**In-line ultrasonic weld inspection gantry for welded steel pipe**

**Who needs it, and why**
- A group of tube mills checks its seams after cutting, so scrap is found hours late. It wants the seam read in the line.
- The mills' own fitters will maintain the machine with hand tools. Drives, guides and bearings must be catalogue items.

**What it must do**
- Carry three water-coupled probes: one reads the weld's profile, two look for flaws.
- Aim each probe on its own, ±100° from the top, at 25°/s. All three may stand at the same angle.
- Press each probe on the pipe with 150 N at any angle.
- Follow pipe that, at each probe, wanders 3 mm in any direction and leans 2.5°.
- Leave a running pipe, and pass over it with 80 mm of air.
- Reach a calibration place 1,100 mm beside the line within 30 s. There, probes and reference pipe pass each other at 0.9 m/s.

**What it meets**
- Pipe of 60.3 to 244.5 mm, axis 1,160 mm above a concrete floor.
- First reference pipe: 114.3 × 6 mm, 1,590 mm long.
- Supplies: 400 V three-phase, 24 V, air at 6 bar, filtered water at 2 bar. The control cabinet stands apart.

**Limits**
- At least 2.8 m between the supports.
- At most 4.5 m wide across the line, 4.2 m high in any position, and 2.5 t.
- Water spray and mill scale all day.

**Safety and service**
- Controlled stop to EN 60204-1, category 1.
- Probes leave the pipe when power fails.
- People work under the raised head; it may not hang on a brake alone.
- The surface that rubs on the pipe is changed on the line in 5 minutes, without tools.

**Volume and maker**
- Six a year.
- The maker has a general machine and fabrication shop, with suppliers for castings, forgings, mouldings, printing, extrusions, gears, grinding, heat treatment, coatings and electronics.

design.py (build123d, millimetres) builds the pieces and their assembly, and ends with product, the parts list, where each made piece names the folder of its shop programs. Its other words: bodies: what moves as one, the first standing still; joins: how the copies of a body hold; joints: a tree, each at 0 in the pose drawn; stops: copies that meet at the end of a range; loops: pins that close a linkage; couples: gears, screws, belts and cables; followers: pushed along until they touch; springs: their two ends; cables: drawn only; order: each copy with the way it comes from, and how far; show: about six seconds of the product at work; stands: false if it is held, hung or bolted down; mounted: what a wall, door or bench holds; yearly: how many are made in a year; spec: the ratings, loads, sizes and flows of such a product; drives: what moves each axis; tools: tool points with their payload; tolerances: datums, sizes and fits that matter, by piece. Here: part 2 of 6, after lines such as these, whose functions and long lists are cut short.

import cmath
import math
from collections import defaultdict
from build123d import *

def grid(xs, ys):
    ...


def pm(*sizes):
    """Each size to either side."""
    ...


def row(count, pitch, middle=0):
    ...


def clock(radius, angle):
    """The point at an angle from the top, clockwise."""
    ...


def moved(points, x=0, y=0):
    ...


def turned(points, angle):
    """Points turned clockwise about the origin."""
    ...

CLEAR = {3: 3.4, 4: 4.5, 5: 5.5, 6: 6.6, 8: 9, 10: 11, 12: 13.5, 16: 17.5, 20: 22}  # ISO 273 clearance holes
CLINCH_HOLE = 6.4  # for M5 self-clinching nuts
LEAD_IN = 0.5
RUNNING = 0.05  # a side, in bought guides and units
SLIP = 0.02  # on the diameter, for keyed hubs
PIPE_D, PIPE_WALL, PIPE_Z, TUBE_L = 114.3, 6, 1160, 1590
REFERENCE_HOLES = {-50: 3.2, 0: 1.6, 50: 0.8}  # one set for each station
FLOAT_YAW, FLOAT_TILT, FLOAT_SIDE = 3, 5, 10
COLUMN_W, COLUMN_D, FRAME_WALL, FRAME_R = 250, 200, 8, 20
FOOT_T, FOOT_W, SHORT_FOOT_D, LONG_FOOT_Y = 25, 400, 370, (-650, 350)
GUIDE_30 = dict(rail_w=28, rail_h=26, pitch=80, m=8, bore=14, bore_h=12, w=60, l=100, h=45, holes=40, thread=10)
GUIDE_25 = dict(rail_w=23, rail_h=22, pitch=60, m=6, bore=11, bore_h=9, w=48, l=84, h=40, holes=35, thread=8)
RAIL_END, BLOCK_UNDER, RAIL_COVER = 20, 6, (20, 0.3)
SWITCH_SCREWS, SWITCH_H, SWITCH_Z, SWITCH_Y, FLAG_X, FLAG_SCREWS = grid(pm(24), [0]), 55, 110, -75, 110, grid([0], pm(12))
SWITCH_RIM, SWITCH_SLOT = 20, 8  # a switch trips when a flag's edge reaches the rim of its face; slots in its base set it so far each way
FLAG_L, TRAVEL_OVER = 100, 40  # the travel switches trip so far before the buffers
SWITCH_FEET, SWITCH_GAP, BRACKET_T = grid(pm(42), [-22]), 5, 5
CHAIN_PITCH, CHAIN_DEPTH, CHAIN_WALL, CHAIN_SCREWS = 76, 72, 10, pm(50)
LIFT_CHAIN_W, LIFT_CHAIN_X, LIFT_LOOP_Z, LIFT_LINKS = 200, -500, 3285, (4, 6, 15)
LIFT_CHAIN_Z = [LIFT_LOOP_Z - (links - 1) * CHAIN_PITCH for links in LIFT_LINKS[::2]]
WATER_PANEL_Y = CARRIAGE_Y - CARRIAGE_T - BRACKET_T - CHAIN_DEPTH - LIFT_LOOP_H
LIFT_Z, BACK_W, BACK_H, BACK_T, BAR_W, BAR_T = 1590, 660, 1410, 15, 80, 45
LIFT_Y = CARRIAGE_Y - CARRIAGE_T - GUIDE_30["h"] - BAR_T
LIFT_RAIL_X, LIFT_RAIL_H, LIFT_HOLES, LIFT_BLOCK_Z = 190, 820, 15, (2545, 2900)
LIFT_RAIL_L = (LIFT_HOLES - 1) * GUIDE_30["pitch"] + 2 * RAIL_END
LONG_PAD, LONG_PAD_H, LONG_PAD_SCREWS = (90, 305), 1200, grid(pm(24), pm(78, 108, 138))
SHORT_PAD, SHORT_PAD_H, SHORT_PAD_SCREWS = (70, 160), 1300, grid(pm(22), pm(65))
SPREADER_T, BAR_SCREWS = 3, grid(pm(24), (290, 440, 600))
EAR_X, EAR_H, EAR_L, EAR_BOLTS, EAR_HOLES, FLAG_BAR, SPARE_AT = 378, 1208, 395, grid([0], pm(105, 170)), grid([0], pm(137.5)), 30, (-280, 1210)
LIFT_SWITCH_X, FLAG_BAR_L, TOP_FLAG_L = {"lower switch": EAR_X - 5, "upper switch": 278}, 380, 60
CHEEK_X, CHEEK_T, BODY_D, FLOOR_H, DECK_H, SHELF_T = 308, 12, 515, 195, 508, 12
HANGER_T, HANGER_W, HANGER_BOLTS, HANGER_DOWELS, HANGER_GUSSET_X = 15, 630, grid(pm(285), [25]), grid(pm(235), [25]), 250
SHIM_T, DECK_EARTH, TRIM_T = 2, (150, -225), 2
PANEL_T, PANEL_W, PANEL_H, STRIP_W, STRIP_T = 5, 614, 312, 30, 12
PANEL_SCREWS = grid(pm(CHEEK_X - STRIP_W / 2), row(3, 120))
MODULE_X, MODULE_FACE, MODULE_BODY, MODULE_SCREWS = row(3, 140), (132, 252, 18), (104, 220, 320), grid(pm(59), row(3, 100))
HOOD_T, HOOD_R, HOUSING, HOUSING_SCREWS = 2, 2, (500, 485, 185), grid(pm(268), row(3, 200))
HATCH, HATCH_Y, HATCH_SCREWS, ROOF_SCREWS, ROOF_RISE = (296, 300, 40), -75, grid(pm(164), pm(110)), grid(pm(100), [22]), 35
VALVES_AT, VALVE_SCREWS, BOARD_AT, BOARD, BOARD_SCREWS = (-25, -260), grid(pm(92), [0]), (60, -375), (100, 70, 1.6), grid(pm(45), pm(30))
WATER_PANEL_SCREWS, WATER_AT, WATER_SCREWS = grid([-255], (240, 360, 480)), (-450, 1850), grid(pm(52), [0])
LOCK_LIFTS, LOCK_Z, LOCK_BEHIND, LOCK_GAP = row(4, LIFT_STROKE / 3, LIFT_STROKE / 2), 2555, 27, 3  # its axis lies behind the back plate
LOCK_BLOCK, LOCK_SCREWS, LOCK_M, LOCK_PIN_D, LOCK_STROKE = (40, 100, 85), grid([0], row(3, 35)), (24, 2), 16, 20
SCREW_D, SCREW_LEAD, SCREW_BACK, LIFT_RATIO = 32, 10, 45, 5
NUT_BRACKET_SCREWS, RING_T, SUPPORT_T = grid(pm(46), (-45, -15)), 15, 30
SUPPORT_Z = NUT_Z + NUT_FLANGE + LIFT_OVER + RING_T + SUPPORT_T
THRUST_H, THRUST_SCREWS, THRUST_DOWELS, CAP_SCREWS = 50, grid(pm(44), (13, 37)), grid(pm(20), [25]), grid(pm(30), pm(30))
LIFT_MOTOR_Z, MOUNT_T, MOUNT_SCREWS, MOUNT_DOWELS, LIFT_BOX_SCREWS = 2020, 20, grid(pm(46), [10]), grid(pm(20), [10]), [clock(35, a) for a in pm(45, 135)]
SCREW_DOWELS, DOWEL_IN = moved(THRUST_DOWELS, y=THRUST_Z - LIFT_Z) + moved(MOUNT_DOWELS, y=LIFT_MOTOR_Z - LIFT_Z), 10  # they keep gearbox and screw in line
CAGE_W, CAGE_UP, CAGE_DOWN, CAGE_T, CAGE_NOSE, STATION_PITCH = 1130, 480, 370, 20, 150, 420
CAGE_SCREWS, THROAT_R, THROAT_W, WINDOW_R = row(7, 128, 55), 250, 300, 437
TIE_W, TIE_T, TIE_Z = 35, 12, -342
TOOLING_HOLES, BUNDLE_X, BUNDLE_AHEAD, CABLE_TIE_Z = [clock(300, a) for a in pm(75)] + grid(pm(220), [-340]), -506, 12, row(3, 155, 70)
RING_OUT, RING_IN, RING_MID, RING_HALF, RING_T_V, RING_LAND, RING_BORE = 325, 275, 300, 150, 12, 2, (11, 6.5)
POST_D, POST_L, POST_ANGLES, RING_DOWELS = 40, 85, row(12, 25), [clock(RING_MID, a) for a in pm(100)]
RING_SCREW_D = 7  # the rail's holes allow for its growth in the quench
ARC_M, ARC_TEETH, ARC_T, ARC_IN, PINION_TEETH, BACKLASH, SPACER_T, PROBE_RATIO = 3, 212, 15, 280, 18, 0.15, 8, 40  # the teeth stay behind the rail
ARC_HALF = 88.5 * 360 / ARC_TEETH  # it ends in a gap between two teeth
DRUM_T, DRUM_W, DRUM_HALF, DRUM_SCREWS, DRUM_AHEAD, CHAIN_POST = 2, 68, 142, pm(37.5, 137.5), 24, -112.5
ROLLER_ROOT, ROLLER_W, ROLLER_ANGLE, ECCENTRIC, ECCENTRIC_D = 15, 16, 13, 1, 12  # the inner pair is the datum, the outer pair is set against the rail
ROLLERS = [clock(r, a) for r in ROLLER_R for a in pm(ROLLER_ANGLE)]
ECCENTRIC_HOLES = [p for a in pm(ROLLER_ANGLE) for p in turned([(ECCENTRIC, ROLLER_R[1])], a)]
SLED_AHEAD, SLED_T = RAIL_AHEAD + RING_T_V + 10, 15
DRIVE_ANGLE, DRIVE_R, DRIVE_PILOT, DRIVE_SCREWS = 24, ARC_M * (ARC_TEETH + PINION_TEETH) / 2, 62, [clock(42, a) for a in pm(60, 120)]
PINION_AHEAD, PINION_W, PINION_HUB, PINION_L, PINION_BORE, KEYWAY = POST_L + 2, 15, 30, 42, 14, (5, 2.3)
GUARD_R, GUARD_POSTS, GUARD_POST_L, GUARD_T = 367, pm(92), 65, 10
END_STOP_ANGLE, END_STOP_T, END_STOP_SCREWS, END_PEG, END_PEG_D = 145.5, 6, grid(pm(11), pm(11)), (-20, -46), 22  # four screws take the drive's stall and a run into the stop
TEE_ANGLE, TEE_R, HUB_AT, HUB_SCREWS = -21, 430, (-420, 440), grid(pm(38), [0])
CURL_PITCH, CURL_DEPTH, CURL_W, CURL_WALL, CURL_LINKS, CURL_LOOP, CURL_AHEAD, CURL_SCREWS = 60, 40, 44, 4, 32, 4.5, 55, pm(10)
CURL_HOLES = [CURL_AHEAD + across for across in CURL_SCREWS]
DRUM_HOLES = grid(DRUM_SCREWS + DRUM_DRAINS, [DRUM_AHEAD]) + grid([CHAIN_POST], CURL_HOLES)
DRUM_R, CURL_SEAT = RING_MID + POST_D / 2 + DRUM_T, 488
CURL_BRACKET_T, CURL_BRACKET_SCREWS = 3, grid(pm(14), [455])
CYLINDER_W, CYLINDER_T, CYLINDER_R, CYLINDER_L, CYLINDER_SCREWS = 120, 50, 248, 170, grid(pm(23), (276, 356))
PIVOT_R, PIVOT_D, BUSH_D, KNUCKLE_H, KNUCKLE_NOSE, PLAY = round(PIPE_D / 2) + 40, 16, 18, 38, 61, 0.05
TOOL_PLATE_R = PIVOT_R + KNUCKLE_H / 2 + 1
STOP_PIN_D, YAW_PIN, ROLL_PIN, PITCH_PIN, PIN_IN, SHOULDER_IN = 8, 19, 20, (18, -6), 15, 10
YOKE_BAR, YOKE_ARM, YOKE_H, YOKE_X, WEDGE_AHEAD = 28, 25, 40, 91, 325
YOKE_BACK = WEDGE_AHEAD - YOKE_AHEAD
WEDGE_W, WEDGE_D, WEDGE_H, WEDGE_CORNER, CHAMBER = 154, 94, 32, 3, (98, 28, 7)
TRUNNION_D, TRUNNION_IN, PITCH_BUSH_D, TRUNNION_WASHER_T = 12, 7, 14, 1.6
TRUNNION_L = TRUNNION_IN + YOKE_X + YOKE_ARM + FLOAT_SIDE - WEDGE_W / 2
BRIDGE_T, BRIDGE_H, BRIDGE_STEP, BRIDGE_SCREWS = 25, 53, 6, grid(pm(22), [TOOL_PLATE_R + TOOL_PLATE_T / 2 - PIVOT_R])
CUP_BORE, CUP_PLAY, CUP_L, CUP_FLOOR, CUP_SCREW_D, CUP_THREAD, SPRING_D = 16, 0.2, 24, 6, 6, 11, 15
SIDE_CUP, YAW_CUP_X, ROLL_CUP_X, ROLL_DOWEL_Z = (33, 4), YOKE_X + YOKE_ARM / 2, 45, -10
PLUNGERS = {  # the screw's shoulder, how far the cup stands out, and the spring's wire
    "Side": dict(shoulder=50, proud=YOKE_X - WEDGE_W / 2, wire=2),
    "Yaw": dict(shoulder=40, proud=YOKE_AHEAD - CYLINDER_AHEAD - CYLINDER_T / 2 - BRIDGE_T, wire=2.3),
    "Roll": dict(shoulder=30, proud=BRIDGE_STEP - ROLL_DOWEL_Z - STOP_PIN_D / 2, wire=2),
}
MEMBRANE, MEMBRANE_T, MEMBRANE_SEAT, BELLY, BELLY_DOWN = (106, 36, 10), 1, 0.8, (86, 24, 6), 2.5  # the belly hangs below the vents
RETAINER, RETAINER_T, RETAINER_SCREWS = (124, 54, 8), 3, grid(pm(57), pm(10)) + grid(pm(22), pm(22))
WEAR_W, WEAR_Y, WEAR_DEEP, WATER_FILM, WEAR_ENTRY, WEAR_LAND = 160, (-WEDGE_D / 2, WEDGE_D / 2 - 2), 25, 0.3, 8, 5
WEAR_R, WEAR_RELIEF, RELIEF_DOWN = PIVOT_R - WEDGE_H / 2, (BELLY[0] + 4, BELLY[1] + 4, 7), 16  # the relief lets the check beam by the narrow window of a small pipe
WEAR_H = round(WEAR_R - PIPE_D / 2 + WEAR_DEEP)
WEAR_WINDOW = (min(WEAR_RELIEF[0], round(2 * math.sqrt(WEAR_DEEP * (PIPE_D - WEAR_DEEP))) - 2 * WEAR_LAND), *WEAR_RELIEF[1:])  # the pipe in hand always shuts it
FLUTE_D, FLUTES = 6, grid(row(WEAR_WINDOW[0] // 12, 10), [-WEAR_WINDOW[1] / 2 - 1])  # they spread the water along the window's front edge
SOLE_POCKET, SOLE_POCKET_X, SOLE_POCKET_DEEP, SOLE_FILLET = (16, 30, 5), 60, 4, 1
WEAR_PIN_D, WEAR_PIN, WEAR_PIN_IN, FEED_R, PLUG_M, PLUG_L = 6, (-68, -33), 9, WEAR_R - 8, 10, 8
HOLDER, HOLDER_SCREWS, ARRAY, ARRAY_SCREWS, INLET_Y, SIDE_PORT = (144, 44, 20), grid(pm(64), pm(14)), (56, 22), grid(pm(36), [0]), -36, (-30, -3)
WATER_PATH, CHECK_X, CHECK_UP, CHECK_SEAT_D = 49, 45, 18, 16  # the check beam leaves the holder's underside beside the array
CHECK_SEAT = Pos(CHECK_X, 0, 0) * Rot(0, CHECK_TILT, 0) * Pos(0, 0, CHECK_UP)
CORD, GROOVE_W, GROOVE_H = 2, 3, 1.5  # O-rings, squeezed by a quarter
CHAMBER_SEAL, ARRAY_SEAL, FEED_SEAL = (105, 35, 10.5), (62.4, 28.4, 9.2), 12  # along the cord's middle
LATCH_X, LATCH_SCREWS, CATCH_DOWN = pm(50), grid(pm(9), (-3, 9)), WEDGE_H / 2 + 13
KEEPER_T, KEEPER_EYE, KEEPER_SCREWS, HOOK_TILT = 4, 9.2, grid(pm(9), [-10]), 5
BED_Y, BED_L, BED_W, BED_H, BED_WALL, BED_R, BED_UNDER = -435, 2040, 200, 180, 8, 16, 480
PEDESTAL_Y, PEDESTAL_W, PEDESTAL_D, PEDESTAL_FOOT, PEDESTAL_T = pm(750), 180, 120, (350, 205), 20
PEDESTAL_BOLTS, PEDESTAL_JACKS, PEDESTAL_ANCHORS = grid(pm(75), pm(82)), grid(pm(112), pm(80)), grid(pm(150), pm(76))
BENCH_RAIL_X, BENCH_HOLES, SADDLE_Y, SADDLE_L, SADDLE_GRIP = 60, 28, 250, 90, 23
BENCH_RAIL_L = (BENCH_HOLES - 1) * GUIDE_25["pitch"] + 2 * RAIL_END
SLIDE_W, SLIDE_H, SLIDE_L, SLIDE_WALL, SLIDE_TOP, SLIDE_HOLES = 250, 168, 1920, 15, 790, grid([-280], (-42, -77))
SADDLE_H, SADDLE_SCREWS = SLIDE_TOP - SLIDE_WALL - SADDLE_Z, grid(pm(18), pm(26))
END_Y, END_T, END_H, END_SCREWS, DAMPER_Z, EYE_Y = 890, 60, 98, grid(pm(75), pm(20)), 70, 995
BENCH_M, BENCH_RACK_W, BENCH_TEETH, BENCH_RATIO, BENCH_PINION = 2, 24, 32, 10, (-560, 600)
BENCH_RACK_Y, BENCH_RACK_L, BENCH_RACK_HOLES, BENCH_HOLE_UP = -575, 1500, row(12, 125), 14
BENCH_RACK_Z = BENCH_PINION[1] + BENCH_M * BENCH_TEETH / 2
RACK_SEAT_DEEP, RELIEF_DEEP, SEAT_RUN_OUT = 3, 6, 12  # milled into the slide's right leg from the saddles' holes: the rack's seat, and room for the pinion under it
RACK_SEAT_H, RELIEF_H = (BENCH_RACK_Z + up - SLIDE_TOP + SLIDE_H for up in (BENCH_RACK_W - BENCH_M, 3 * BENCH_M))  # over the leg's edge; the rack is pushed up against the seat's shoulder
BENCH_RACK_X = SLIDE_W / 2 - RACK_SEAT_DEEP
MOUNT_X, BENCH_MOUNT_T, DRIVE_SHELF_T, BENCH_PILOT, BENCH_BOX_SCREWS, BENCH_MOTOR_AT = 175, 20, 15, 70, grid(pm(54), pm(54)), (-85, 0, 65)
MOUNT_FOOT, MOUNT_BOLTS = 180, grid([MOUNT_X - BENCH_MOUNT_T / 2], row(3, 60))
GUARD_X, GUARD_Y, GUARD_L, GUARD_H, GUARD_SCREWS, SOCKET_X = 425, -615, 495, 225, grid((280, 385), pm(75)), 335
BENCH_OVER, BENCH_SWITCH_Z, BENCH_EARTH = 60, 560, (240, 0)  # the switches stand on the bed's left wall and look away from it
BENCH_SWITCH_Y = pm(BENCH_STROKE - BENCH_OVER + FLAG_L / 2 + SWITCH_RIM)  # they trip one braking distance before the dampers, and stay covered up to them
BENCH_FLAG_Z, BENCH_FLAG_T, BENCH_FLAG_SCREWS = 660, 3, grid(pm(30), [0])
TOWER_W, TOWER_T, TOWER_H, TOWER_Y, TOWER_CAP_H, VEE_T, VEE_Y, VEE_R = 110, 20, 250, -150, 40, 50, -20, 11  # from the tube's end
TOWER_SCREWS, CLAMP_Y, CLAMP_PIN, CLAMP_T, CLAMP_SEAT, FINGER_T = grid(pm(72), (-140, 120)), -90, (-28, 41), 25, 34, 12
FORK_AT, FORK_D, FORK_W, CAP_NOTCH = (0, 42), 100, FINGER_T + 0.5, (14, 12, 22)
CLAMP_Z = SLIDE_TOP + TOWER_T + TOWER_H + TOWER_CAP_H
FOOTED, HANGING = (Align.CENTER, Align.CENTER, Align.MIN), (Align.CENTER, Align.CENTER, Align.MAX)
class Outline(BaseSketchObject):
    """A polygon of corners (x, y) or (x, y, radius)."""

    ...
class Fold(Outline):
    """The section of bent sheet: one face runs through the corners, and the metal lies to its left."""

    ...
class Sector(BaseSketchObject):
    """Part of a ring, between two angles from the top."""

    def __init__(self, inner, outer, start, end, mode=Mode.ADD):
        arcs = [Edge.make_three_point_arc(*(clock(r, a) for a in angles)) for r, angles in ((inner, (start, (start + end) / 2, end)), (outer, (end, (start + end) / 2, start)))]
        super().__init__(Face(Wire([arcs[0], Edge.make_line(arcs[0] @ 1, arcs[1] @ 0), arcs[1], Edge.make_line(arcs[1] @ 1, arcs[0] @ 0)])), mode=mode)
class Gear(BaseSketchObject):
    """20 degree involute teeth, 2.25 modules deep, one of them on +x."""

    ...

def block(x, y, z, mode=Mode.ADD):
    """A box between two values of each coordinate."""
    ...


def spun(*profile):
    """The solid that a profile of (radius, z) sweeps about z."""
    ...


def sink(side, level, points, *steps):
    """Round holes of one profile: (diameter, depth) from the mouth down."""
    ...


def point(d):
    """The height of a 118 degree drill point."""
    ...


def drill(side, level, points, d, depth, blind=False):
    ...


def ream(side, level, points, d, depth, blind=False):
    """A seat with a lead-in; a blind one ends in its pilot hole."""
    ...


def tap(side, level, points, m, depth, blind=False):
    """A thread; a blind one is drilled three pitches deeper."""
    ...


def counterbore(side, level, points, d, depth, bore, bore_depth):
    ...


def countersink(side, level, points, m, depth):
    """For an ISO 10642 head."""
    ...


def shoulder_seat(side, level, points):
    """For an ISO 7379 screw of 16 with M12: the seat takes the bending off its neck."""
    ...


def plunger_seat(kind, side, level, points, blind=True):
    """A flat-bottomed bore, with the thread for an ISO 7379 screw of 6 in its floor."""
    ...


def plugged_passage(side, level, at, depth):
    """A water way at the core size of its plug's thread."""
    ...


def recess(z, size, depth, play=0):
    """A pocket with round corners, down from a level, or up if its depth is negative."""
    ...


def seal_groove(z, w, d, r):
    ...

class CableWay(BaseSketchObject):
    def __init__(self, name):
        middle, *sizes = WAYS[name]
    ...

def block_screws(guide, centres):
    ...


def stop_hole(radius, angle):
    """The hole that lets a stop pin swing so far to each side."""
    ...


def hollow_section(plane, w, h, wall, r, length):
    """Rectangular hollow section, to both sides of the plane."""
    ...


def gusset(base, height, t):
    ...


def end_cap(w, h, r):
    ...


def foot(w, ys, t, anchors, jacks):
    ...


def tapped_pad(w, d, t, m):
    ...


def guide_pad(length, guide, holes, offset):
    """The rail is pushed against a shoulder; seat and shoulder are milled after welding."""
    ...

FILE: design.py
def make_hanger_plate():
    with BuildPart() as piece:
        with BuildSketch():
            Outline((-HANGER_W / 2, 0, 20), (-200, 0, 10), (-120, 62, 100), (120, 62, 100), (200, 0, 10), (HANGER_W / 2, 0, 20), (HANGER_W / 2, FLOOR_H - 12),
                    (CHEEK_X - 5, FLOOR_H), (5 - CHEEK_X, FLOOR_H), (-HANGER_W / 2, FLOOR_H - 12))
            CableWay("Hanger")
        extrude(amount=HANGER_T)
        drill("+Z", HANGER_T, HANGER_BOLTS, CLEAR[16], HANGER_T)
        ream("+Z", HANGER_T, HANGER_DOWELS, 10, HANGER_T)
    return piece.part


def make_hanger_shim():  # dressed to the gap that welding leaves
    with BuildPart() as piece:
        with BuildSketch():
            RectangleRounded(50, 44, 4)
        extrude(amount=SHIM_T)
        drill("+Z", SHIM_T, [(0, 0)], CLEAR[16], SHIM_T)
    return piece.part


def make_hanger_gusset():
    return gusset(50, 110, 10)


def make_panel_strip():
    with BuildPart() as piece:
        Box(STRIP_W, DECK_H - FLOOR_H - SHELF_T - 20, STRIP_T, align=HANGING)
        tap("+Z", 0, grid([0], sorted({y for x, y in PANEL_SCREWS})), 6, STRIP_T)
    return piece.part


def make_rail_bar():
    with BuildPart() as piece:
        Box(LIFT_RAIL_L, BAR_W, BAR_T, align=FOOTED)
        tap("+Z", BAR_T, grid(row(LIFT_HOLES, GUIDE_30["pitch"]), [0]), 8, 18, blind=True)
        tap("-Z", 0, [(h - LIFT_RAIL_H, x) for x, h in moved(LONG_PAD_SCREWS, y=LONG_PAD_H) + BAR_SCREWS], 8, 19, blind=True)
        drill("-Y", -BAR_W / 2, [(LOCK_Z - lift - LIFT_Z - LIFT_RAIL_H, LOCK_BEHIND) for lift in LOCK_LIFTS], LOCK_PIN_D + 1, LOCK_STROKE, blind=True)
    return piece.part


def make_flag_bar():
    with BuildPart() as piece:
        Box(FLAG_BAR, FLAG_BAR_L, FLAG_BAR, align=HANGING)
        tap("+Z", 0, EAR_BOLTS, 10, FLAG_BAR)
    return piece.part


def make_top_flag():
    with BuildPart() as piece:
        Box(FLAG_BAR, TOP_FLAG_L, FLAG_BAR, align=FOOTED)
        counterbore("+Z", FLAG_BAR, FLAG_SCREWS, CLEAR[6], FLAG_BAR, 11, 10)
    return piece.part


def make_screw_support():  # seat in which a 6204 floats
    with BuildPart() as piece:
        with BuildSketch(Plane.YZ):
            Outline((-SCREW_BACK, 0), (35, 0), (35, -SUPPORT_T), (12 - SCREW_BACK, -SUPPORT_T), (12 - SCREW_BACK, -SHORT_PAD[1]), (-SCREW_BACK, -SHORT_PAD[1]))
        extrude(amount=SHORT_PAD[0] / 2, both=True)
        ream("+Z", 0, [(0, 0)], 47, 16)
        drill("+Z", 0, [(0, 0)], 36, SUPPORT_T)
        screws = moved(SHORT_PAD_SCREWS, y=LIFT_Z + SHORT_PAD_H - SUPPORT_Z)
        tap("-Y", -SCREW_BACK, screws[::2], 8, 12)
        tap("-Y", -SCREW_BACK, screws[1::2], 8, 14, blind=True)
    return piece.part


def make_thrust_block():  # seat for two 7205
    with BuildPart() as piece:
        block(pm(60), (-SCREW_BACK, 41), (0, THRUST_H))
        ream("-Z", 0, [(0, 0)], 52, 30)
        drill("-Z", 0, [(0, 0)], 41, THRUST_H)
        tap("-Z", 0, CAP_SCREWS, 6, 14, blind=True)
        tap("-Y", -SCREW_BACK, THRUST_SCREWS, 12, 24, blind=True)
        ream("-Y", -SCREW_BACK, THRUST_DOWELS, 8, DOWEL_IN, blind=True)
    return piece.part


def make_bearing_cap():
    with BuildPart() as piece:
        with BuildSketch():
            RectangleRounded(80, 80, 8)
            Circle(22, mode=Mode.SUBTRACT)
        extrude(amount=-8)
        drill("+Z", 0, CAP_SCREWS, CLEAR[6], 8)
    return piece.part


def make_motor_mount():  # seat for an 80 mm planetary gearbox
    with BuildPart() as piece:
        block(pm(60), (-SCREW_BACK, 41), (0, MOUNT_T))
        ream("-Z", 0, [(0, 0)], 60, MOUNT_T)
        drill("-Z", 0, LIFT_BOX_SCREWS, CLEAR[6], MOUNT_T)
        tap("-Y", -SCREW_BACK, MOUNT_SCREWS, 8, 17, blind=True)
        ream("-Y", -SCREW_BACK, MOUNT_DOWELS, 8, DOWEL_IN, blind=True)
    return piece.part


def make_front_panel():
    with BuildPart() as piece:
        with BuildSketch():
            RectangleRounded(PANEL_W, PANEL_H, 3)
            with Locations(*grid(MODULE_X, [10])):
                RectangleRounded(MODULE_BODY[0] + 2, MODULE_BODY[1] + 2, 3, mode=Mode.SUBTRACT)
        extrude(amount=PANEL_T)
        drill("+Z", PANEL_T, moved(PANEL_SCREWS, y=-5), CLEAR[6], PANEL_T)
        tap("+Z", PANEL_T, [p for x in MODULE_X for p in moved(MODULE_SCREWS, x, 10)], 4, PANEL_T)
    return piece.part


def hood(w, d, h, walls):
    """A top with two flanged sides, and a wall at the front (-1), at the back (1) or at both."""
    relief = HOOD_T + HOOD_R + 1
    back = d / 2 - relief * (1 in walls)
    with BuildSketch(Plane.XZ.offset(-back)) as sides:
        Fold((w / 2 + 28, HOOD_T), (w / 2, HOOD_T), (w / 2, h), (-w / 2, h), (-w / 2, HOOD_T), (-w / 2 - 28, HOOD_T), t=HOOD_T, r=HOOD_R)
    extrude(sides.sketch, back + d / 2 - relief)
    for side in walls:
        with BuildSketch(Plane.YZ) as wall:
            Fold(*[(side * (d / 2 - 20), h), (side * d / 2, h), (side * d / 2, 1)][::-side], t=HOOD_T, r=HOOD_R)
        extrude(wall.sketch, w / 2 - relief, both=True)


def make_housing():
    with BuildPart() as piece:
        hood(*HOUSING, [-1])
        drill("+Z", HOOD_T, HOUSING_SCREWS, CLEAR[5], HOOD_T)
        drill("+Z", HOUSING[2], moved(HATCH_SCREWS, y=HATCH_Y), CLINCH_HOLE, HOOD_T)
        with BuildSketch(Plane.XY.offset(HOUSING[2])):
            with Locations((0, HATCH_Y)):
                RectangleRounded(240, 240, 15)
        extrude(amount=-HOOD_T, mode=Mode.SUBTRACT)
    return piece.part


def make_hatch():
    with BuildPart() as piece:
        hood(*HATCH, [-1, 1])
        drill("+Z", HOOD_T, HATCH_SCREWS, CLEAR[5], HOOD_T)
        drill("+X", HATCH[0] / 2, ROOF_SCREWS, CLEAR[5], HATCH[0])
        drill("-Y", -HATCH[1] / 2, [(0, 20)], 12.5, HOOD_T)
    return piece.part


def make_roof():
    half, eave = HATCH[0] / 2 + HOOD_T, HATCH[2] + 18
    with BuildPart() as piece:
        with BuildSketch(Plane.XZ):
            Fold((half, 10), (half, eave), (0, eave + ROOF_RISE), (-half, eave), (-half, 10), t=HOOD_T, r=HOOD_R)
        extrude(amount=HATCH[1] / 2 - 5, both=True)
        drill("+X", half, ROOF_SCREWS, CLEAR[5], 2 * half)
    return piece.part


def make_water_panel():
    right, left, top = -CHEEK_X - CHEEK_T, LIFT_CHAIN_X - LIFT_CHAIN_W / 2, LIFT_CHAIN_Z[1] + 45 - LIFT_Z
    flange = [h for y, h in WATER_PANEL_SCREWS]
    face_y = WATER_PANEL_Y - LIFT_Y + BACK_T
    with BuildPart() as piece:
        with BuildSketch(Plane.XZ):
            Outline((right - 20, 125, 20), (right - 20, top, 20), (left, top, 20), (left, 125, 40))
            CableWay("Panel")
        extrude(amount=BRACKET_T)
        with BuildSketch(Plane.XY.offset(flange[0] - 20)):
            Fold((right - 25, -BRACKET_T), (right, -BRACKET_T), (right, 80), t=BRACKET_T, r=8)
        extrude(amount=flange[-1] - flange[0] + 40)
        drill("+X", right, moved(WATER_PANEL_SCREWS, -face_y), CLEAR[6], BRACKET_T)
        drill("+Y", 0, grid([LIFT_CHAIN_X + x for x in CHAIN_SCREWS], [LIFT_CHAIN_Z[1] - LIFT_Z]), CLEAR[8], BRACKET_T)
        tap("+Y", 0, moved(WATER_SCREWS, WATER_AT[0], WATER_AT[1] - LIFT_Z), 5, BRACKET_T)
    return piece.part


def make_valve_board():
    with BuildPart() as piece:
        with BuildSketch():
            RectangleRounded(*BOARD[:2], 2)
        extrude(amount=BOARD[2])
        drill("+Z", BOARD[2], BOARD_SCREWS, 3.2, BOARD[2])
    return piece.part


# ---------------------------------------------------------------- head

def make_cage_side():
    back = 2 * STATION_PITCH + CAGE_T
    with BuildPart() as piece:
        with BuildSketch():
            Outline((-CAGE_NOSE, -CAGE_DOWN, 5), (back, -CAGE_DOWN, 5), (back, CAGE_UP, 5), (-CAGE_NOSE, CAGE_UP, 5))
            with Locations(*grid([k * STATION_PITCH + 175 for k in range(2)], [58])):
                RectangleRounded(290, 585, 30, mode=Mode.SUBTRACT)
        extrude(amount=CAGE_T / 2, both=True)
        drill("+Z", CAGE_T / 2, grid([k * STATION_PITCH + CAGE_T / 2 for k in range(3)], CAGE_SCREWS), CLEAR[8], CAGE_T)
    return piece.part


def make_cross_plate():
    half = CAGE_W / 2 - CAGE_T
    with BuildSketch() as windows:
        for side in (-1, 1):
            Outline((side * 170, 392), (side * 472, 392), (side * 472, 170), (side * 170, 170))
            Outline((side * 320, 90), (side * 470, 90), (side * 470, -282), (side * 320, -282))
        Circle(WINDOW_R, mode=Mode.SUBTRACT)
        fillet(windows.vertices(), 14)
    with BuildPart() as piece:
        with BuildSketch():
            Outline((-half, -CAGE_DOWN), (-THROAT_W / 2, -CAGE_DOWN, 8), (-THROAT_W / 2, 0), (THROAT_W / 2, 0), (THROAT_W / 2, -CAGE_DOWN, 8), (half, -CAGE_DOWN), (half, CAGE_UP), (-half, CAGE_UP))
            Circle(THROAT_R, mode=Mode.SUBTRACT)
            add(windows.sketch, mode=Mode.SUBTRACT)
        extrude(amount=-CAGE_T)
        drill("+Z", 0, [clock(RING_MID, a) for a in POST_ANGLES], CLEAR[8], CAGE_T)
        tap("+Z", 0, moved(HANGER_BOLTS, y=LIFT_Z - PIPE_Z), 16, CAGE_T)
        ream("+Z", 0, moved(HANGER_DOWELS, y=LIFT_Z - PIPE_Z), 10, CAGE_T)
        tap("+Z", 0, moved(HUB_SCREWS, *HUB_AT), 4, CAGE_T)
        drill("+Z", 0, TOOLING_HOLES, CLEAR[5], CAGE_T)
        for out, into, side in (("+X", "-X", 1), ("-X", "+X", -1)):
            tap(out, side * half, grid(CAGE_SCREWS, [-CAGE_T / 2]), 8, 18, blind=True)
            tap(into, side * THROAT_W / 2, [(TIE_Z, -CAGE_T / 2)], 8, 21, blind=True)
    return piece.part


def make_tie_bar():
    with BuildPart() as piece:
        Box(2 * STATION_PITCH + CAGE_T + 20, TIE_W, TIE_T, align=FOOTED)
        countersink("+Z", TIE_T, grid(row(3, STATION_PITCH), [0]), 8, TIE_T)
    return piece.part


def round_post(d, length):
    with BuildSketch(Plane.XZ) as profile:
        Outline((0, 0), (d / 2 - LEAD_IN, 0), (d / 2, LEAD_IN), (d / 2, length - LEAD_IN), (d / 2 - LEAD_IN, length), (0, length))
    revolve(profile.sketch, Axis.Z)


def make_ring_post():
    with BuildPart() as piece:
        round_post(POST_D, POST_L)
        tap("-Z", 0, [(0, 0)], 8, 17, blind=True)
        tap("+Z", POST_L, [(0, 0)], 6, 14, blind=True)
        tap("+Y", POST_D / 2, grid([0], [DRUM_AHEAD, *CURL_HOLES]), 5, 9, blind=True)
    return piece.part


def make_toothed_arc():
    with BuildPart() as piece:
        with BuildSketch():
            Gear(ARC_M, ARC_TEETH)
            Sector(ARC_IN, DRIVE_R, -ARC_HALF, ARC_HALF, mode=Mode.INTERSECT)
        extrude(amount=ARC_T)
        drill("+Z", ARC_T, [clock(RING_MID, a) for a in POST_ANGLES], CLEAR[6], ARC_T)
        ream("+Z", ARC_T, RING_DOWELS, 6, ARC_T)  # the teeth are hobbed from these
    return piece.part


def make_rail_spacer():
    with BuildPart() as piece:
        with BuildSketch():
            Sector(RING_MID - 12, RING_MID + 12, -POST_ANGLES[-1] - 3, POST_ANGLES[-1] + 3)
        extrude(amount=SPACER_T)
        drill("+Z", SPACER_T, [clock(RING_MID, a) for a in POST_ANGLES] + RING_DOWELS, CLEAR[6], SPACER_T)
    return piece.part


def make_ring_rail():
    vee, t = (RING_T_V - RING_LAND) / 2, RING_T_V
    with BuildPart() as piece:
        with BuildSketch(Plane.XZ.rotated((0, 0, 90 - RING_HALF))):
            Outline((RING_IN + vee, 0), (RING_OUT - vee, 0), (RING_OUT, vee), (RING_OUT, t - vee), (RING_OUT - vee, t), (RING_IN + vee, t), (RING_IN, t - vee), (RING_IN, vee))
        revolve(axis=Axis.Z, revolution_arc=2 * RING_HALF)
        counterbore("+Z", t, [clock(RING_MID, a) for a in POST_ANGLES], RING_SCREW_D, t, *RING_BORE)
        ream("-Z", 0, RING_DOWELS, 6, t)  # jig ground right through after hardening, and the vees are ground from them
        tap("+Z", t, [p for a in pm(END_STOP_ANGLE) for p in turned(moved(END_STOP_SCREWS, y=RING_MID), a)], 6, t)
    return piece.part


def make_chain_drum():
    inner = DRUM_R - DRUM_T
    with BuildPart() as piece:
        with BuildSketch(Plane.XY.offset(POST_L - DRUM_W - 2)):
            Sector(inner, inner + DRUM_T, -DRUM_HALF, DRUM_HALF)
        extrude(amount=DRUM_W)
        with Locations(*(Rot(0, 0, -angle) * Pos(0, 0, ahead) for angle, ahead in DRUM_HOLES)):
            drill("+Y", inner + 2 * DRUM_T, [(0, 0)], CLEAR[6], 3 * DRUM_T)
    return piece.part


def make_end_stop():
    x, y = END_PEG
    with BuildPart() as piece:
        with BuildSketch():
            Outline((-22, 22, 6), (22, 22, 6), (22, -20, 10), (2, y - 9, 10), (x - 9, y - 9, 8), (x - 9, y + 9, 6), (-22, -20, 6))
        extrude(amount=END_STOP_T / 2, both=True)
        drill("+Z", END_STOP_T / 2, END_STOP_SCREWS + [END_PEG], CLEAR[6], END_STOP_T)
    return piece.part


def make_stop_peg():
    with BuildPart() as piece:
        round_post(END_PEG_D, 16)
        tap("+Z", 16, [(0, 0)], 6, 16)
    return piece.part


def make_probe_carriage():
    drive = clock(DRIVE_R, DRIVE_ANGLE)
    with BuildPart() as piece:
        with BuildSketch():
            Outline((-85, 232, 15), (-125, 355, 30), (-212, 368, 20), (-192, 432, 20), (-45, 475, 15), (45, 475, 15), (100, 400, 30), (175, 445, 15), (215, 425, 15),
                    (205, 305, 40), (120, 225, 15), (70, 232, 30))
        extrude(amount=SLED_T)
        ream("+Z", SLED_T, [drive], DRIVE_PILOT, SLED_T)
        tap("+Z", SLED_T, turned(moved(DRIVE_SCREWS, y=DRIVE_R), DRIVE_ANGLE) + CURL_BRACKET_SCREWS, 5, SLED_T)
        tap("+Z", SLED_T, ROLLERS[:2], 10, SLED_T)
        ream("-Z", 0, ECCENTRIC_HOLES, ECCENTRIC_D, SLED_T)
        tap("+Z", SLED_T, CYLINDER_SCREWS, 8, SLED_T)
        tap("+Z", SLED_T, turned(moved(HUB_SCREWS, y=TEE_R), TEE_ANGLE), 4, SLED_T)
        countersink("-Z", 0, [clock(GUARD_R + r, DRIVE_ANGLE) for r in GUARD_POSTS], 6, SLED_T)
    return piece.part


def make_probe_pinion():  # DIN 6885 keyway 5 x 5
    with BuildPart() as piece:
        with BuildSketch():
            Gear(ARC_M, PINION_TEETH)
        extrude(amount=PINION_W)
        Cylinder(PINION_HUB / 2, PINION_L, align=FOOTED)
        ream("+Z", PINION_L, [(0, 0)], PINION_BORE, PINION_L)
        block((0, PINION_BORE / 2 + KEYWAY[1]), pm(KEYWAY[0] / 2), (0, PINION_L), Mode.SUBTRACT)
        tap("+Y", PINION_HUB / 2, [(0, PINION_L - 10)], 5, PINION_HUB / 2)
    return piece.part


def make_motor_guard():
    with BuildPart() as piece:
        with BuildSketch():
            RectangleRounded(104, 212, 18)
            RectangleRounded(74, 152, 10, mode=Mode.SUBTRACT)
        extrude(amount=GUARD_T)
        drill("+Z", GUARD_T, grid([0], GUARD_POSTS), CLEAR[6], GUARD_T)
    return piece.part


def make_guard_post():
    with BuildPart() as piece:
        round_post(16, GUARD_POST_L)
        tap("-Z", 0, [(0, 0)], 6, 17, blind=True)
        tap("+Z", GUARD_POST_L, [(0, 0)], 6, 17, blind=True)
    return piece.part


def make_curl_bracket():
    seat, face, t = CURL_SEAT, SLED_AHEAD + SLED_T, CURL_BRACKET_T
    with BuildPart() as piece:
        with BuildSketch(Plane.ZY):
            Fold((CURL_AHEAD - CURL_W / 2, seat - t), (face, seat - t), (face, CURL_BRACKET_SCREWS[0][1] - 12), t=t, r=t)
        extrude(amount=24, both=True)
        drill("+Z", face + t, CURL_BRACKET_SCREWS, CLEAR[5], t)
        drill("+Y", seat, grid([0], CURL_HOLES), CLINCH_HOLE, t)
    return piece.part


# ---------------------------------------------------------------- wedge

def make_knuckle():
    top = KNUCKLE_H / 2
    with BuildPart() as piece:
        block(pm(28), (-KNUCKLE_NOSE, 20), pm(top))
        ream("+Z", top, [(0, 0)], BUSH_D, KNUCKLE_H)
        drill("+Z", top, [(0, -YAW_PIN)], stop_hole(YAW_PIN, FLOAT_YAW), 10, blind=True)
        shoulder_seat("-Y", -KNUCKLE_NOSE, [(0, 0)])
        ream("-Y", -KNUCKLE_NOSE, [(ROLL_PIN, 0)], STOP_PIN_D, 12, blind=True)
    return piece.part


def make_bridge():  # screwed to the tool plate: the yaw plungers bear on its wings, and it holds the roll plungers
    out, low, notch = YOKE_X + YOKE_ARM, 2 - YOKE_H / 2, TOOL_PLATE_R + 1 - PIVOT_R
    right = [(34, notch, 5), (34, BRIDGE_STEP), (60, BRIDGE_STEP, 5), (60, low), (out, low, 5), (out, notch, 5), (60, BRIDGE_H, 10)]
    with BuildPart() as piece:
        with BuildSketch():
            Outline(*right, *((-x, *rest) for x, *rest in right[::-1]))
        extrude(amount=BRIDGE_T)
        drill("+Z", BRIDGE_T, BRIDGE_SCREWS, CLEAR[6], BRIDGE_T)
        plunger_seat("Roll", "-Y", BRIDGE_STEP, grid(pm(ROLL_CUP_X), [BRIDGE_T / 2]), blind=False)
    return piece.part

def make_yoke():
    back, out = YOKE_BACK, YOKE_X + YOKE_ARM
    with BuildPart() as piece:
        with BuildSketch():
            Outline((-out, -22, 6), (-YOKE_X, -22), (-YOKE_X, back - YOKE_BAR, 9), (YOKE_X, back - YOKE_BAR, 9), (YOKE_X, -22), (out, -22, 6), (out, back, 3), (-out, back, 3))
        extrude(amount=YOKE_H / 2, both=True)
        ream("+Y", back, [(0, 0)], BUSH_D, YOKE_BAR)
        drill("+Y", back, [(ROLL_PIN, 0)], stop_hole(ROLL_PIN, FLOAT_TILT), YOKE_BAR)
        ream("+Y", back, grid(pm(ROLL_CUP_X), [ROLL_DOWEL_Z]), STOP_PIN_D, PIN_IN, blind=True)
        plunger_seat("Yaw", "+Y", back, grid(pm(YAW_CUP_X), [0]))
        for side, x in (("+X", out), ("-X", -out)):
            ream(side, x, [(0, 0)], PITCH_BUSH_D, YOKE_ARM)
        drill("+X", out, [PITCH_PIN], stop_hole(math.hypot(*PITCH_PIN), FLOAT_TILT), YOKE_ARM)
    return piece.part


def make_trunnion():
    """It stands in a seat of the wedge body, so that the screw through it is not bent."""
    with BuildPart() as piece:
        round_post(TRUNNION_D - SLIP, TRUNNION_L)
        drill("+Z", TRUNNION_L, [(0, 0)], CLEAR[6], TRUNNION_L)
    return piece.part


def make_plunger_cup():
    with BuildPart() as piece:
        round_post(CUP_BORE - CUP_PLAY, CUP_L)
        counterbore("+Z", CUP_L, [(0, 0)], CUP_SCREW_D + CUP_PLAY, CUP_L, 10.5, CUP_L - CUP_FLOOR)
    return piece.part


def make_wedge_body():
    top = WEDGE_H / 2
    with BuildPart() as piece:
        with BuildSketch() as plan:
            Rectangle(WEDGE_W, WEDGE_D)
            chamfer(plan.vertices(), WEDGE_CORNER)
            RectangleRounded(*CHAMBER, mode=Mode.SUBTRACT)  # water column
        extrude(amount=top, both=True)
        seal_groove(top, *CHAMBER_SEAL)
        recess(-top, RETAINER, -RETAINER_T, 0.25)
        recess(RETAINER_T - top, MEMBRANE, -MEMBRANE_SEAT, 0.5)
        with BuildSketch(Plane.XY.offset(-top)):
            with Locations((0, INLET_Y)):
                Circle((FEED_SEAL + GROOVE_W) / 2)
                Circle((FEED_SEAL - GROOVE_W) / 2, mode=Mode.SUBTRACT)
        extrude(amount=GROOVE_H, mode=Mode.SUBTRACT)
        tap("-Z", RETAINER_T - top, RETAINER_SCREWS, 3, 6, blind=True)
        tap("+Z", top, HOLDER_SCREWS, 5, 11, blind=True)
        sink("+Z", top, [(0, INLET_Y)], (12, 0), (12, 16), (10.25, 16), (10.25, 21.25), (6, 21.25 + point(4.25)), (6, WEDGE_H))
        plugged_passage("+X", WEDGE_W / 2, SIDE_PORT, WEDGE_W / 2)  # a second way in to the feed
        ream("-Z", -top, [WEAR_PIN], WEAR_PIN_D, WEAR_PIN_IN, blind=True)
        for side, x in (("+X", WEDGE_W / 2), ("-X", -WEDGE_W / 2)):
            tap(side, x, [(0, 0)], 6, TRUNNION_IN + 14, blind=True)
            drill(side, x, [(0, 0)], TRUNNION_D, TRUNNION_IN)
            plunger_seat("Side", side, x, [SIDE_CUP])
        ream("+X", WEDGE_W / 2, [PITCH_PIN], STOP_PIN_D, PIN_IN, blind=True)
        tap("-Y", -WEDGE_D / 2, [p for x in LATCH_X for p in moved(LATCH_SCREWS, x)], 3, 8, blind=True)
        tap("+Y", WEDGE_D / 2, [p for x in LATCH_X for p in moved(KEEPER_SCREWS, x)], 4, 10, blind=True)
    return piece.part


def make_wear_plate():
    """Bored for the pipe in hand. The feed floods the window, and a vent at each end of its roof lets the air out, whichever end is up."""
    half, low, bore, (front, back) = WEAR_W / 2, WEAR_R - WEAR_H, PIPE_D + 2 * WATER_FILM, WEAR_Y
    right = [(half - 8, low), (half, low + 8), (half, WEAR_R - 3), (half - 3, WEAR_R)]
    with BuildPart() as piece:
        with BuildSketch(Plane.XZ.offset(-back)):
            Outline(*right, *((-x, z) for x, z in right[::-1]))
            Circle(bore / 2, mode=Mode.SUBTRACT)
        extrude(amount=back - front)
        recess(WEAR_R, WEAR_RELIEF, RELIEF_DOWN)
        recess(WEAR_R, WEAR_WINDOW, WEAR_H)
        drill("+Z", WEAR_R, FLUTES, FLUTE_D, WEAR_H)
        with BuildSketch(Plane.XY.offset(low)):
            with Locations(*grid(pm(SOLE_POCKET_X), [0])):
                RectangleRounded(*SOLE_POCKET)
        extrude(amount=SOLE_POCKET_DEEP, mode=Mode.SUBTRACT)
        fillet(piece.faces(Select.LAST).filter_by(Plane.XY).sort_by(Axis.Z)[-2:].edges(), SOLE_FILLET)
        block(pm(half), pm(GROOVE_W / 2), (WEAR_R - GROOVE_H, WEAR_R), Mode.SUBTRACT)  # vents
        drill("+Z", WEAR_R, [(0, INLET_Y)], 6.5, 8, blind=True)
        plugged_passage("+Y", back, (0, FEED_R), back - INLET_Y + 2)
        drill("+Z", WEAR_R, [WEAR_PIN], WEAR_PIN_D + 0.5, 7, blind=True)  # a single pin, so that the plate fits one way only
        for side, y in (("+Y", back), ("-Y", front)):
            sink(side, y, [(0, 0)], (bore + 2 * WEAR_ENTRY, 0), (bore - 1, WEAR_ENTRY + 0.5))
            tap(side, y, grid(LATCH_X, [PIVOT_R - CATCH_DOWN]), 5, 10, blind=True)
    return piece.part


def make_keeper():  # the wear plate hooks into its eye with a screw head, and swings up to the latches in front
    with BuildPart() as piece:
        with BuildSketch():
            Outline((-15, -3, 3), (-15, -18, 3), (-9, -CATCH_DOWN - 9, 6), (9, -CATCH_DOWN - 9, 6), (15, -18, 3), (15, -3, 3))
        extrude(amount=KEEPER_T)
        drill("+Z", KEEPER_T, KEEPER_SCREWS, CLEAR[4], KEEPER_T)
        drill("+Z", KEEPER_T, [(0, (KEEPER_EYE - CAP_HEAD[5][0]) / 2 - CATCH_DOWN)], KEEPER_EYE, KEEPER_T)
    return piece.part


def belly(inset):
    """The membrane's outside, or the hollow that lies so far within it."""
    w, d, r = BELLY
    with BuildPart() as shape:
        with BuildSketch(Plane.XY.offset(inset)):
            RectangleRounded(w - 2 * inset, d - 2 * inset, r - inset)
        extrude(amount=-RETAINER_T - BELLY_DOWN, taper=3)
    return shape.part


def make_membrane():  # its rim is squeezed by a fifth
    with BuildPart() as piece:
        with BuildSketch():
            RectangleRounded(*MEMBRANE)
        extrude(amount=MEMBRANE_T)
        add(belly(0))
        add(belly(MEMBRANE_T), mode=Mode.SUBTRACT)
    return piece.part


def make_membrane_frame():  # it keeps the column shut while the wear plate is off
    with BuildPart() as piece:
        with BuildSketch():
            RectangleRounded(*RETAINER)
        extrude(amount=RETAINER_T)
        recess(RETAINER_T, BELLY, RETAINER_T, 0.5)
        countersink("+Z", RETAINER_T, RETAINER_SCREWS, 3, RETAINER_T)
    return piece.part


def make_probe_holder():
    """One for each pipe size, changed with the wear plate: its seat aims the check probe at that pipe's axis."""
    w, d, h = HOLDER
    with BuildPart() as piece:
        with BuildSketch():
            Rectangle(w, d)
            RectangleRounded(ARRAY[0] + 0.4, ARRAY[1] + 0.4, 6.2, mode=Mode.SUBTRACT)
        extrude(amount=h)
        seal_groove(h, *ARRAY_SEAL)
        counterbore("+Z", h, HOLDER_SCREWS, CLEAR[5], h, 10, 4)
        tap("+Z", h, ARRAY_SCREWS, 4, 12, blind=True)
        with Locations(CHECK_SEAT):  # the column is filled here
            counterbore("+Z", h / 2, [(0, 0)], 10, 2 * h, CHECK_SEAT_D, h / 2)
    return piece.part


def coil(outer, wire, length):
    with BuildPart() as piece:
        with BuildSketch():
            Circle(outer / 2)
            Circle(outer / 2 - wire, mode=Mode.SUBTRACT)
        extrude(amount=length)
    return piece.part


CLAMP_SPRING = (16, 1.6, 14)  # outside, wire, fitted length
SIDE_SPRING, YAW_SPRING, ROLL_SPRING = ((SPRING_D, p["wire"], p["shoulder"] - CUP_FLOOR) for p in PLUNGERS.values())


def make_side_spring():
    return coil(*SIDE_SPRING)


def make_yaw_spring():
    return coil(*YAW_SPRING)


def make_roll_spring():
    return coil(*ROLL_SPRING)


# ---------------------------------------------------------------- calibration bench

PEDESTAL_L = BED_UNDER - FOOT_T - 2 * PEDESTAL_T


def make_pedestal_foot():
    return foot(PEDESTAL_FOOT[0], pm(PEDESTAL_FOOT[1] / 2), FOOT_T, PEDESTAL_ANCHORS, PEDESTAL_JACKS)


def make_pedestal():
    with BuildPart() as piece:
        hollow_section(Plane.XY, PEDESTAL_W, PEDESTAL_D, FRAME_WALL, FRAME_R, PEDESTAL_L)
    return piece.part


def make_pedestal_gusset():
    return gusset(40, 135, 15)


def pedestal_flange(bolt_d):
    with BuildPart() as piece:
        with BuildSketch():
            RectangleRounded(BED_W, BED_W, 5)
        extrude(amount=PEDESTAL_T)
        drill("+Z", PEDESTAL_T, PEDESTAL_BOLTS, bolt_d, PEDESTAL_T)
    return piece.part


def make_pedestal_flange():
    return pedestal_flange(CLEAR[12])


def make_bed_seat():
    return pedestal_flange(12)


def make_bed():
    with BuildPart() as piece:
        hollow_section(Plane.XZ, BED_W, BED_H, BED_WALL, BED_R, BED_L)
        tap("+Z", BED_H / 2, [p for y in pm(END_Y + END_T / 2) for p in moved(END_SCREWS, y=y)], 8, BED_WALL)
        drill("+Z", BED_H / 2, grid([0], pm(EYE_Y)), CLEAR[12], BED_WALL)
        tap("-X", -BED_W / 2, [(y, BENCH_SWITCH_Z - BED_UNDER - BED_H / 2 + up) for y in BENCH_SWITCH_Y for up, _ in SWITCH_SCREWS], 5, BED_WALL)
        drill("-Z", -BED_H / 2, [(0, 300)], 10, BED_WALL)  # vent
    return piece.part


def make_bed_cap():
    return end_cap(BED_W, BED_H, BED_R)


def make_eye_pad():
    return tapped_pad(60, 40, 12, 12)


def make_bench_pad():
    with BuildPart() as piece:
        guide_pad(BENCH_RAIL_L + 10, GUIDE_25, BENCH_HOLES, 0)
    return piece.part


def make_bench_flag():  # it hangs from the slide's left leg and passes the switches' faces
    out, low = (SLIDE_W - BED_W) / 2 - SWITCH_H - SWITCH_GAP, BENCH_SWITCH_Z - 2 * SWITCH_RIM - BENCH_FLAG_Z
    with BuildPart() as piece:
        with BuildSketch(Plane.XZ):
            Fold((out, low), (out, -30), (0, -30), (0, 15), t=BENCH_FLAG_T, r=BENCH_FLAG_T)
        extrude(amount=FLAG_L / 2, both=True)
        drill("+X", 0, BENCH_FLAG_SCREWS, CLEAR[6], BENCH_FLAG_T)
    return piece.part


def make_drive_shelf():
    with BuildPart() as piece:
        with BuildSketch():
            Outline((-60, -100, 10), (GUARD_X - 20, -100, 10), (GUARD_X - 20, 100, 10), (-60, 100, 10))
        extrude(amount=-DRIVE_SHELF_T)
        drill("+Z", 0, MOUNT_BOLTS, CLEAR[8], DRIVE_SHELF_T)
        tap("+Z", 0, GUARD_SCREWS + [BENCH_EARTH], 6, DRIVE_SHELF_T)
        tap("+Z", 0, grid([SOCKET_X], pm(55)), 5, DRIVE_SHELF_T)
    return piece.part


def make_drive_mount():
    low = BED_UNDER + SHIM_T - BENCH_PINION[1]
    with BuildPart() as piece:
        with BuildSketch():
            Outline((-MOUNT_FOOT / 2, low), (MOUNT_FOOT / 2, low), (70, 70, 10), (-70, 70, 10))
        extrude(amount=-BENCH_MOUNT_T)
        ream("+Z", 0, [(0, 0)], BENCH_PILOT, BENCH_MOUNT_T)
        tap("+Z", 0, BENCH_BOX_SCREWS, 8, BENCH_MOUNT_T)
        tap("-Y", low, [(y, x - MOUNT_X) for x, y in MOUNT_BOLTS], 8, 21, blind=True)
    return piece.part


def make_mount_shim():  # its thickness is chosen at assembly, to give the rack its backlash
    with BuildPart() as piece:
        Box(BENCH_MOUNT_T, MOUNT_FOOT, SHIM_T, align=FOOTED)
        drill("+Z", SHIM_T, [(0, y) for x, y in MOUNT_BOLTS], CLEAR[8], SHIM_T)
    return piece.part


def make_drive_guard():
    with BuildPart() as piece:
        with BuildSketch(Plane.XZ):
            Fold((260, 0), (GUARD_X, 0), (GUARD_X, GUARD_H), (SLIDE_W / 2 + 6, GUARD_H), t=HOOD_T, r=HOOD_R)
        extrude(amount=GUARD_L / 2, both=True)
        drill("+Z", HOOD_T, moved(GUARD_SCREWS, y=BENCH_PINION[0] - GUARD_Y), CLEAR[6], HOOD_T)
    return piece.part


def make_end_plate():
    with BuildPart() as piece:
        Box(BED_W, END_T, END_H, align=FOOTED)
        drill("+Z", END_H, END_SCREWS, CLEAR[8], END_H)
        tap("+Y", END_T / 2, [(0, DAMPER_Z)], 12, END_T)
    return piece.part


def make_saddle():
    with BuildPart() as piece:
        Box(BED_W, SADDLE_L, SADDLE_H, align=FOOTED)
        counterbore("+Z", SADDLE_H, block_screws(GUIDE_25, grid(pm(BENCH_RAIL_X), [0])), CLEAR[6], SADDLE_H, 11, SADDLE_H - SADDLE_GRIP)
        tap("+Z", SADDLE_H, SADDLE_SCREWS, 10, 22, blind=True)
    return piece.part


def make_slide():
    with BuildPart() as piece:
        with BuildSketch(Plane.XZ):
            Rectangle(SLIDE_W, SLIDE_H, align=(Align.CENTER, Align.MAX))
            with Locations((0, -SLIDE_WALL)):
                Rectangle(SLIDE_W - 2 * SLIDE_WALL, SLIDE_H, align=(Align.CENTER, Align.MAX), mode=Mode.SUBTRACT)
        extrude(amount=SLIDE_L / 2, both=True)
        for deep, height in ((RACK_SEAT_DEEP, RACK_SEAT_H), (RELIEF_DEEP, RELIEF_H)):
            with BuildSketch(Plane.XY.offset(-SLIDE_H)):
                with Locations((SLIDE_W / 2 - deep, BENCH_RACK_Y - BED_Y)):
                    RectangleRounded(3 * SEAT_RUN_OUT, BENCH_RACK_L + 3 * SEAT_RUN_OUT, SEAT_RUN_OUT, align=(Align.MIN, Align.CENTER))
            extrude(amount=height, mode=Mode.SUBTRACT)
        countersink("+Z", 0, [p for y in pm(SADDLE_Y) for p in moved(SADDLE_SCREWS, y=y)], 10, SLIDE_WALL)
        tap("+Z", 0, [(x, side * (TUBE_L / 2 - y)) for side in (-1, 1) for x, y in TOWER_SCREWS], 10, SLIDE_WALL)
        tap("-X", -SLIDE_W / 2, moved(BENCH_FLAG_SCREWS, y=BENCH_FLAG_Z - SLIDE_TOP), 6, SLIDE_WALL)
        tap("+X", BENCH_RACK_X, moved(grid(BENCH_RACK_HOLES, [BENCH_HOLE_UP]), BENCH_RACK_Y - BED_Y, BENCH_RACK_Z - SLIDE_TOP), 6, SLIDE_WALL)
        tap("+X", SLIDE_W / 2, SLIDE_HOLES, 8, SLIDE_WALL)
    return piece.part


def make_post_base():
    with BuildPart() as piece:
        with BuildSketch():
            Outline((-88, -163, 5), (88, -163, 5), (88, 140, 5), (-88, 140, 5))
        extrude(amount=TOWER_T)
        drill("+Z", TOWER_T, TOWER_SCREWS, CLEAR[10], TOWER_T)
    return piece.part


def make_post_plate():
    with BuildPart() as piece:
        Box(TOWER_W, TOWER_T, TOWER_H, align=FOOTED)
    return piece.part


def make_post_cap():
    with BuildPart() as piece:
        block(pm(TOWER_W / 2), (TOWER_Y, VEE_Y), (0, TOWER_CAP_H))
        with BuildSketch(Plane.XY.offset(TOWER_CAP_H)):
            with Locations((0, TOWER_Y)):
                SlotOverall(2 * CAP_NOTCH[1], CAP_NOTCH[0], rotation=90)
        extrude(amount=-CAP_NOTCH[2], mode=Mode.SUBTRACT)
        tap("+Z", TOWER_CAP_H, [(0, CLAMP_Y)], 10, 24, blind=True)
    return piece.part


def make_vee_post():  # its height suits the tube in hand, and the posts are changed with it
    apex, flank = PIPE_Z - SLIDE_TOP - TOWER_T - PIPE_D / 2 / math.cos(math.radians(30)), 45
    top = apex + flank * math.tan(math.radians(30))
    with BuildPart() as piece:
        with BuildSketch():
            Outline((-TOWER_W / 2, 0), (TOWER_W / 2, 0), (TOWER_W / 2, top), (flank, top), (0, apex, VEE_R), (-flank, top), (-TOWER_W / 2, top))
        extrude(amount=-VEE_T)
    return piece.part


def make_post_gusset():
    return gusset(100, 210, TOWER_T)


def make_clamp_arm():
    (x, y), lift = CLAMP_PIN, CLAMP_SPRING[2]
    with BuildPart() as piece:
        with BuildSketch():
            Outline((TOWER_Y, 0), (TOWER_Y + 14, 0), (CLAMP_Y - 14, lift), (CLAMP_Y + 14, lift), (x + 15, y - 17, 12), (x + 15, y + 25, 16), (TOWER_Y, 28, 4))
        extrude(amount=CLAMP_T / 2, both=True)
        with Locations(FORK_AT):
            Cylinder(FORK_D / 2, FORK_W, mode=Mode.SUBTRACT)
        ream("+Z", CLAMP_T / 2, [CLAMP_PIN], 12, CLAMP_T)
        counterbore("+Y", CLAMP_SEAT + 15, [(CLAMP_Y, 0)], CLEAR[10], CLAMP_SEAT + 15, 18, 15)
    return piece.part


def make_clamp_finger():
    """A rocker: its tail stands on the post, its tip bears inside the tube, and its step stands against the tube's end."""
    tip = PIPE_Z - math.sqrt((PIPE_D / 2 - PIPE_WALL) ** 2 - (FINGER_T / 2) ** 2) - CLAMP_Z
    x, y = CLAMP_PIN
    with BuildPart() as piece:
        with BuildSketch():
            with Locations(CLAMP_PIN):
                Circle(13)
            Outline((-62, 0), (-54, 0), (-48, 4, 6), (0, 4), (0, tip), (28, tip, 4), (28, tip + 12, 6), (x + 5, y + 9), (x - 11, y), (x - 11, 18, 6), (-62, 9, 3))
        extrude(amount=FINGER_T / 2, both=True)
        ream("+Z", FINGER_T / 2, [CLAMP_PIN], 12.1, FINGER_T)
    return piece.part


def make_clamp_spring():
    return coil(*CLAMP_SPRING)


def make_reference_tube():
    with BuildPart() as piece:
        with BuildSketch(Plane.XZ):
            Circle(PIPE_D / 2)
            Circle(PIPE_D / 2 - PIPE_WALL, mode=Mode.SUBTRACT)
        extrude(amount=TUBE_L / 2, both=True)
        for y, d in REFERENCE_HOLES.items():
            drill("+Z", PIPE_D / 2, grid([0], row(3, STATION_PITCH, y)), d, PIPE_WALL + 1)
    return piece.part


# ---------------------------------------------------------------- bought parts, by their outer sizes

def socket(level, across, depth):
    with BuildSketch(Plane.XY.offset(level)) as hexagon:
        RegularPolygon(across / 2, 6, major_radius=False)
    extrude(hexagon.sketch, -depth, mode=Mode.SUBTRACT)


def hexagon(level, across, height):
    with BuildSketch(Plane.XY.offset(level)) as outline:
        RegularPolygon(across / 2, 6, major_radius=False)
    extrude(outline.sketch, height)


CAP_HEAD = {3: (5.5, 2.5), 4: (7, 3), 5: (8.5, 4), 6: (10, 5), 8: (13, 6), 10: (16, 8), 12: (18, 10)}  # head, key
BUTTON_HEAD = {3: (5.7, 2), 5: (9.5, 3), 6: (10.5, 4), 8: (14, 5)}
HEX_HEAD = {5: (8, 3.5, 4.7), 10: (16, 6.4, 8.4), 12: (18, 7.5, 10.8), 16: (24, 10, 14.8), 20: (30, 12.5, 18)}  # across flats, bolt head, nut


def make_screw(standard, m, length):
    shank = [(0, -length), (m / 2 - 0.5, -length), (m / 2, 0.5 - length)]
    with BuildPart() as piece:
        if standard == "ISO4762":
            head, key = CAP_HEAD[m]
            add(spun(*shank, (m / 2, 0), (head / 2, 0), (head / 2, 0.9 * m), (head / 2 - 0.1 * m, m), (0, m)))
            socket(m, key, 0.55 * m)
        elif standard == "ISO7380":
            head, key = BUTTON_HEAD[m]
            add(spun(*shank, (m / 2, 0), (head / 2, 0), (head / 2, 0.08 * m), (0.45 * head, 0.22 * m), (0.65 * key, 0.55 * m), (0, 0.55 * m)))
            socket(0.55 * m, key, 0.35 * m)
        elif standard == "ISO10642":
            add(spun(*shank, (m / 2, -0.62 * m), (1.12 * m, 0), (0, 0)))
            socket(0, 0.6 * m, 0.4 * m)
        elif standard == "ISO4026":
            add(spun(*shank, (m / 2, 0), (0, 0)))
            socket(0, m / 2, m / 2)
        else:
            add(spun(*shank, (m / 2, 0), (0, 0)))
            hexagon(0, *HEX_HEAD[m][:2])
    return piece.part


def make_nut(m):
    with BuildPart() as piece:
        hexagon(0, HEX_HEAD[m][0], HEX_HEAD[m][2])
        drill("-Z", 0, [(0, 0)], m, HEX_HEAD[m][2])
    return piece.part


def make_nyloc_nut(m, height):
    with BuildPart() as piece:
        add(make_nut(m))
        Cylinder(0.75 * m, height, align=FOOTED)
        drill("-Z", 0, [(0, 0)], m, height)
    return piece.part


def make_clinch_nut():
    with BuildPart() as piece:
        add(spun((2.5, -0.9), (3.2, -0.9), (3.2, 0), (4.35, 0), (4.35, 2), (2.5, 2)))
    return piece.part


def make_grooved_pin(d, length):
    return make_dowel(d + 0.04, length)


def make_dowel(d, length):
    with BuildPart() as piece:
        add(spun((0, 0), (0.4 * d, 0), (d / 2, 0.1 * d), (d / 2, length - 0.1 * d), (0.4 * d, length), (0, length)))
    return piece.part


def sleeve(bore, outside, length):
    with BuildPart() as piece:
        Cylinder(outside / 2, length, align=FOOTED)
        drill("-Z", 0, [(0, 0)], bore, length)
    return piece.part


def rail_section(guide, play=0):
    w, h = guide["rail_w"] / 2 + play, guide["rail_h"] + play
    right = [(w, 0), (w, 0.3 * h), (w - 4, 0.45 * h - play), (w - 4, 0.6 * h - play), (w, 0.75 * h - 2 * play), (w, h - 2), (w - 2, h)]
    return right + [(-y, z) for y, z in right[::-1]]


def profile_rail(guide, holes):
    with BuildPart() as piece:
        with BuildSketch(Plane.YZ):
            Outline(*rail_section(guide))
        extrude(amount=(holes - 1) * guide["pitch"] / 2 + RAIL_END, both=True)
        counterbore("+Z", guide["rail_h"], grid(row(holes, guide["pitch"]), [0]), guide["m"] + 1, guide["rail_h"], guide["bore"], guide["bore_h"])
    return piece.part


def guide_block(guide):
    with BuildPart() as piece:
        block(pm(guide["l"] / 2), pm(guide["w"] / 2 - 1), (BLOCK_UNDER, guide["h"] - 1))
        block(pm(guide["l"] / 2 - 12), pm(guide["w"] / 2), (BLOCK_UNDER, guide["h"]))
        with BuildSketch(Plane.YZ):
            Outline(*rail_section(guide, RUNNING))
        extrude(amount=guide["l"], both=True, mode=Mode.SUBTRACT)
        tap("+Z", guide["h"], block_screws(guide, [(0, 0)]), guide["m"], guide["thread"])
    return piece.part
